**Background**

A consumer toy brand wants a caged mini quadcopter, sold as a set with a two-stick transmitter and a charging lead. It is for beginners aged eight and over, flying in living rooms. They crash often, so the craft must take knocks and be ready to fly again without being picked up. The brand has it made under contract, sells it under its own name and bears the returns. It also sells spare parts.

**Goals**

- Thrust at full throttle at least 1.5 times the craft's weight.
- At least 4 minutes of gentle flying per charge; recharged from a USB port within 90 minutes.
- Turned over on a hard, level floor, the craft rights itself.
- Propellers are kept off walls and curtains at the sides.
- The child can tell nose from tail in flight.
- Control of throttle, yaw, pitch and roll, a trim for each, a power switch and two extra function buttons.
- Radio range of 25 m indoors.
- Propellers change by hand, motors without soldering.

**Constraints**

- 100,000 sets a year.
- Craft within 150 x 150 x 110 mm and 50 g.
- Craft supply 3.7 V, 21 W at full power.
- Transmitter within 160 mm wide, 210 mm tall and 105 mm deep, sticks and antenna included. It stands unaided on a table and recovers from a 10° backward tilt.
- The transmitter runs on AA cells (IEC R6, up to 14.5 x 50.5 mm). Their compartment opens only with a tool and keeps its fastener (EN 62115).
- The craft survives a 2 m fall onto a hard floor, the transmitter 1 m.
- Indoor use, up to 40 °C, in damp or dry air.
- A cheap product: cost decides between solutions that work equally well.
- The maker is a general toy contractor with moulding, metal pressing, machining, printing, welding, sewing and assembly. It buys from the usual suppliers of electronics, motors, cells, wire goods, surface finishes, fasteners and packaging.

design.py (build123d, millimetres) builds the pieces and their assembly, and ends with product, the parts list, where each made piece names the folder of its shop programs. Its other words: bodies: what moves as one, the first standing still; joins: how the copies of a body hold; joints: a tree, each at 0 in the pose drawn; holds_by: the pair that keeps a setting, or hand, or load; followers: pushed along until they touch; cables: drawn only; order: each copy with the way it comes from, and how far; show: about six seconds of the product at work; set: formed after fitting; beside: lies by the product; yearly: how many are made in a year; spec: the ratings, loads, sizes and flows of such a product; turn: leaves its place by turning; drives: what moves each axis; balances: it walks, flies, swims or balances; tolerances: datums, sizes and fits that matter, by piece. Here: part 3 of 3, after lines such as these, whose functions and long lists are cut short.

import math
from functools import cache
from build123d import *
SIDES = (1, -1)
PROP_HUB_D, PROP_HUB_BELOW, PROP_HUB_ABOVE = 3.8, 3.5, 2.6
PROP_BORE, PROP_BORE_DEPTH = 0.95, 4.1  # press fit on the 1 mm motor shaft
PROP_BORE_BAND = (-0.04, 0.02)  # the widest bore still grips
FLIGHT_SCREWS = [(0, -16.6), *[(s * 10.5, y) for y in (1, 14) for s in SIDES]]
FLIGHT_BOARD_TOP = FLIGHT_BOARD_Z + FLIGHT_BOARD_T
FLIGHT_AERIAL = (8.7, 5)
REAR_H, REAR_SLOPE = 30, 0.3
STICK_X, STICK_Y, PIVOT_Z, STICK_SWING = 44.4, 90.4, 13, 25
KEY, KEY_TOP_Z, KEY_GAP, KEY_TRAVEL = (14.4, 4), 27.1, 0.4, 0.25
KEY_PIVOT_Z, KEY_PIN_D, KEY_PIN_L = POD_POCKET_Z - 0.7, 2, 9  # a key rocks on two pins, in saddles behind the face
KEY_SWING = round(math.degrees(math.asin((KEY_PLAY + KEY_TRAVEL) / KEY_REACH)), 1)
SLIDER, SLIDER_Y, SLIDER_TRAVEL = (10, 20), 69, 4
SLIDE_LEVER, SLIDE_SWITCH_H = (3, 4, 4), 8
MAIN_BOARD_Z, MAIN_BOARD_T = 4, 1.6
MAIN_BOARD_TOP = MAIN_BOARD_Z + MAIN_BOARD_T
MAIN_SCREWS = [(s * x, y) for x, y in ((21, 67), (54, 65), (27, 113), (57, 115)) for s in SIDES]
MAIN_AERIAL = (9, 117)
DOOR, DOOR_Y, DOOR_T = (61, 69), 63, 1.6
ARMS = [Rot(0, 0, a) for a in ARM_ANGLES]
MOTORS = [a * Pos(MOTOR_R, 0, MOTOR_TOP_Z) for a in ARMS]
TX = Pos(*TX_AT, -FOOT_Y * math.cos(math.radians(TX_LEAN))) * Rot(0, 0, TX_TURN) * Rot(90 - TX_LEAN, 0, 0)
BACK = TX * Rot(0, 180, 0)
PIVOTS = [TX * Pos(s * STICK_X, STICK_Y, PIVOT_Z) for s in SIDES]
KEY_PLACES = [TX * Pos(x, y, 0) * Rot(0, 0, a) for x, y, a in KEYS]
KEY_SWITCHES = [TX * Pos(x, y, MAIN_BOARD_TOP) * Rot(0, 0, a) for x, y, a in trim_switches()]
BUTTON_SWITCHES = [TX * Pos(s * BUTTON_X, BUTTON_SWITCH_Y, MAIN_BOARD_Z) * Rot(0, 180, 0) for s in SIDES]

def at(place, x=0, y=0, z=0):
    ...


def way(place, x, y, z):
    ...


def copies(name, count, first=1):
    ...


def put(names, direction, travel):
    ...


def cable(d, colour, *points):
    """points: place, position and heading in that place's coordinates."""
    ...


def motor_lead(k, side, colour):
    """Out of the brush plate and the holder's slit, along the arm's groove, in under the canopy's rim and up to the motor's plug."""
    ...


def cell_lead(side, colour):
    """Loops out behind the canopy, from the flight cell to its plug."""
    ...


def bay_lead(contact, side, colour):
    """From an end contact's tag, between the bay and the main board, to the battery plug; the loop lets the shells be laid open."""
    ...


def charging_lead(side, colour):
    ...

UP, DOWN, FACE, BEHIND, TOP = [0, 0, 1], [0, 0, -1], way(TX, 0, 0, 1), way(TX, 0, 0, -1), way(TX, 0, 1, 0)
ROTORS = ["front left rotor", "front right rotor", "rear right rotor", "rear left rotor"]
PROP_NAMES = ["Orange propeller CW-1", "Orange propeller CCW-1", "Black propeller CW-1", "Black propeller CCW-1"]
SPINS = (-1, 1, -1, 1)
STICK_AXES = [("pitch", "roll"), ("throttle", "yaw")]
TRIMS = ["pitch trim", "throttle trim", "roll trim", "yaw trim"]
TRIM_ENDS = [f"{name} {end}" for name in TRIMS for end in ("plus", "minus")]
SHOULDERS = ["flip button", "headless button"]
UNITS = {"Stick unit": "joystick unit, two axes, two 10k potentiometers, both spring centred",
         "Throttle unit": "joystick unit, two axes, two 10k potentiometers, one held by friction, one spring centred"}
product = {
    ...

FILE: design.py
    "joints": [
        *[{"name": name, "type": "hinge", "on": "chassis", "moves": name, "at": at(motor), "axis": UP} for name, motor in zip(ROTORS, MOTORS)],
        *[joint for unit, (fore, across), pivot in zip(UNITS, STICK_AXES, PIVOTS) for joint in (
            {"name": fore, "type": "hinge", "on": "chassis", "moves": f"{fore} yoke", "at": at(pivot), "axis": way(TX, -1, 0, 0), "range": [-STICK_SWING, STICK_SWING],
             "holds_by": [f"{unit} base-1", f"{unit} yoke-1"]},
            {"name": across, "type": "hinge", "on": f"{fore} yoke", "moves": f"{across} stick", "at": at(pivot), "axis": TOP, "range": [-STICK_SWING, STICK_SWING],
             "holds_by": [f"{unit} yoke-1", f"{unit} lever-1"]})],
        *[{"name": name, "type": "hinge", "on": "chassis", "moves": name, "at": at(key, z=KEY_PIVOT_Z), "axis": way(key, 0, 1, 0), "range": [-KEY_SWING, KEY_SWING]}
          for name, key in zip(TRIMS, KEY_PLACES)],
        *[{"name": name, "type": "slide", "on": "chassis", "moves": name, "at": at(switch, z=3), "axis": BEHIND, "range": [0, KEY_TRAVEL],
           "holds_by": [f"Trim switch body-{k + 1}", f"Trim switch button-{k + 1}"]} for k, (name, switch) in enumerate(zip(TRIM_ENDS, KEY_SWITCHES))],
        *[{"name": name, "type": "slide", "on": "chassis", "moves": name, "at": at(switch, 0, 3, MAIN_BOARD_Z), "axis": way(TX, 0, -1, 0), "range": [0, KEY_TRAVEL],
           "holds_by": [f"Shoulder switch body-{k + 1}", f"Shoulder switch button-{k + 1}"]} for k, (name, switch) in enumerate(zip(SHOULDERS, BUTTON_SWITCHES))],
        {"name": "power", "type": "slide", "on": "chassis", "moves": "power slider", "at": at(TX, 0, SLIDER_Y, MAIN_BOARD_TOP + SLIDE_SWITCH_H), "axis": TOP, "range": [0, SLIDER_TRAVEL],
         "holds_by": ["Power switch body-1", "Power switch lever-1"]},
    ],
    "followers": [{"joint": name, "between": [f"Trim switch button-{k + 1}", f"Trim key-{k // 2 + 1}"], "toward": -1} for k, name in enumerate(TRIM_ENDS)],
    # 0.74 mN m an ampere, and 1.24 ohm in winding, shunt, switch and leads: 3 A and 2.2 mN m stalled.
    # At full throttle each propeller takes 0.9 mN m and 1.4 A at 27,000 rpm, and lifts 19 g; the craft of 42 g hovers at 20,000 rpm.
    "drives": [{"joint": name, "by": [f"Motor can-{k + 1}", f"Motor shaft-{k + 1}"], "rated": 0.0009, "peak": 0.0022, "speed": 160000, "brake": False} for k, name in enumerate(ROTORS)],
    "balances": True,
    "tolerances": {name.removesuffix("-1"): {"features": [{"at": [0, 0, PROP_BORE_DEPTH / 2 - PROP_HUB_BELOW], "size": list(PROP_BORE_BAND)}]} for name in PROP_NAMES},
    "beside": ["Front shell-1", "USB charger-1", "Charger socket-1"],
    # Craft, 3.7 V rail: flight cell, 7.5 A (15 A burst), by its red and black lead and Cell plug-1 (15 A) to J5; the four motors take 5.6 A at full power, and 12 A as they start.
    #   Motors 1 to 4: low-side MOSFETs Q1 to Q4 (5 A) with flyback diodes and 33 milliohm shunts, each by its own pair of leads and plug to J1 to J4.
    #   All four sockets have plus on pin 1; a motor's hand is set by the brush that its plus lead goes to.
    #   Craft, 3.0 V rail: regulator U4, 40 mA, for controller U1, six-axis sensor U2 and radio U3. The lights hang on the 3.7 V rail.
    #   There are no brakes, encoders or stop button: the gates are pulled low in reset, on lost signal, on low voltage and on a stall.
    #   U1 reads each shunt in mid-pulse: a motor that draws its stall current for 0.1 s stops all four until the throttle is closed.
    #   The cell is charged out of the craft, on the USB lead, in about an hour.
    # Transmitter, 6 V rail: four AA cells, 50 mA, by two leads and Power plug-1 to J1, then the guard diode D3, the resettable fuse F1 and the slide switch SW11.
    #   Transmitter, 3.3 V rail: regulator U3, for controller U1, radio U2, the four stick tracks, ten switches, indicator and buzzer.
    "cables": [
        *[motor_lead(k, side, colour) for k, spin in enumerate(SPINS) for side, colour in zip(SIDES, ("black", "white") if spin < 0 else ("blue", "red"))],  # white and red are plus, on pin 1
        cell_lead(1, "red"), cell_lead(-1, "black"),
        bay_lead(1, -1, "red"), bay_lead(0, 1, "black"),
        charging_lead(1, "red"), charging_lead(-1, "black"),
        cable(0.5, "white", (Location(), (*FLIGHT_AERIAL, FLIGHT_BOARD_TOP), UP), (Location(), (5.5, 2, 15.3), (-1, 0, 0)), (Location(), (2.5, 8, 15.8), (0.1, 1, 0)),
              (Location(), (6.6, 24, 13.4), (0.2, 1, 0))),  # 31 mm aerial
        cable(0.8, "white", (TX, (*MAIN_AERIAL, MAIN_BOARD_TOP), UP), (TX, (6.5, 122, 8), (-0.5, 1, -0.2)), (TX, (0.5, 135, 0.5), (-0.1, 1, -0.1)), (TX, (0, 143, 0), (0, 1, 0))),  # 31 mm aerial, in the foot of the stub
    ],
    "order": [
        {"put": ["Frame-1"]},
        *[put([f"Motor can-{k}", f"Motor shaft-{k}"], UP, 25) for k in range(1, 5)],
        {"group": "flight electronics", "steps": [{"put": ["Flight board-1"]}, put([*copies("Motor socket", 4), "Cell socket-1"], UP, 8), put("Cell pad-1", DOWN, 8)]},
        put("@flight electronics", UP, 30),
        put(copies("Flight board screw", len(FLIGHT_SCREWS)), UP, 10),
        put(copies("Motor plug", 4), UP, 8),
        put("Flight cell-1", [0, 1, 0], 40),
        put("Canopy-1", UP, 25),
        put("Cell plug-1", [0, 1, 0], 10),
        put(PROP_NAMES, UP, 10),
        {"group": "rear brace", "steps": [{"put": ["Bracing rod-3"]}, put("Corner socket-3", [-1, 0, 0], 8), put("Corner socket-4", [1, 0, 0], 8)]},
        {"group": "brace square", "steps": [{"put": ["Bracing rod-1"]}, put("Corner socket-1", [1, 0, 0], 8), put("Corner socket-2", [-1, 0, 0], 8),
                                            put(["Bracing rod-2", "Bracing rod-4"], [0, 1, 0], 8), put("@rear brace", [0, 1, 0], 8)]},
        put("@brace square", UP, 15),
        *[put(f"Corner screw-{k + 1}", way(a, 1, 0, 0), 8) for k, a in enumerate(ARMS)],
        put("Dome-1", UP, 10),
        {"group": "control board", "steps": [
            {"put": ["Main board-1"]},
            *[put([f"{unit} {part}-1" for part in ("base", "yoke", "lever")], FACE, 10) for unit in UNITS],
            *[put([f"Trim switch body-{k + 1}", f"Trim switch button-{k + 1}"], FACE, 10) for k in range(len(TRIM_ENDS))],
            put(["Power switch body-1", "Power switch lever-1"], FACE, 10),
            *[put([f"Shoulder switch body-{k}", f"Shoulder switch button-{k}"], BEHIND, 10) for k in (1, 2)],
            put("Power socket-1", BEHIND, 10),
            put(copies("Stick", 2), FACE, 25), put("Power slider-1", FACE, 10), put(copies("Shoulder button", 2), TOP, 10)]},
        {"group": "negative contact", "steps": [{"put": ["End contact-1"]}, put("Cell spring-1", way(BACK, -1, 0, 0), 8)]},
        *[{"group": f"link {link}", "steps": [{"put": [f"Link contact-{link}"]}, put(f"Cell spring-{spring}", way(BACK, side, 0, 0), 8)]} for link, spring, side in ((1, 3, -1), (2, 2, 1), (3, 4, 1))],
        {"group": "back", "steps": [{"put": ["Rear shell-1"]}, *[put(part, BEHIND, 25) for part in ("@negative contact", "End contact-2", "@link 1", "@link 2", "@link 3")]]},
        {"group": "transmitter", "steps": [
            {"put": ["Front shell-1"]},
            put(["Bezel-1", "Bezel-2", "Lower panel-1", "Shield lens-1", "Nameplate-1"], FACE, 15),
            put(copies("Trim key", len(TRIMS)), BEHIND, 35),
            put("@control board", BEHIND, 60),
            put(copies("Main board screw", len(MAIN_SCREWS)), BEHIND, 15),
            put("Antenna stub-1", BEHIND, 15),
            put("Power plug-1", way(TX, 0, -1, 0), 10),
            put("@back", BEHIND, 20),
            put(copies("Shell screw", 4), BEHIND, 40),
            put(copies("AA cell", 4), BEHIND, 25),
            {**put("Battery door-1", BEHIND, 10), "turn": {"at": at(BACK, 0, DOOR_Y - DOOR[1] / 2, REAR_H), "axis": way(BACK, 1, 0, 0), "angle": 50}},
            put("Door screw-1", BEHIND, 12)]},
        put("@transmitter", [-1, 0, 0], 30),
        put(["USB charger-1", "Charger socket-1"], UP, 20),
    ],
    "show": [
        {"move": {"power": SLIDER_TRAVEL}, "seconds": 0.5},
        {"light": True, "seconds": 0.3},
        {"move": {"throttle": -STICK_SWING}, "seconds": 0.5},
        *[{"move": {**sticks, **{name: 360 * turn * spin for name, turn, spin in zip(ROTORS, turns, SPINS)}}, "seconds": 1.2, "steady": True} for sticks, turns in (
            ({"throttle": STICK_SWING}, (3, 3, 3, 3)),  # climb
            ({"throttle": 5, "pitch": STICK_SWING}, (6, 6, 8, 8)),  # forward: the rear pair runs faster
            ({"pitch": 0, "roll": STICK_SWING}, (11, 9, 11, 13)),  # to the right: the left pair runs faster
            ({"throttle": 0, "roll": 0, "yaw": STICK_SWING}, (14, 14, 14, 18)))],  # yaw: one diagonal runs faster
        {"move": {"yaw": 0, "yaw trim": -KEY_SWING}, "seconds": 0.3},
        {"move": {"yaw trim": 0}, "seconds": 0.2},
    ],
    "spec": {"grams": 303, "volts": 3.7, "watts": 21},
}
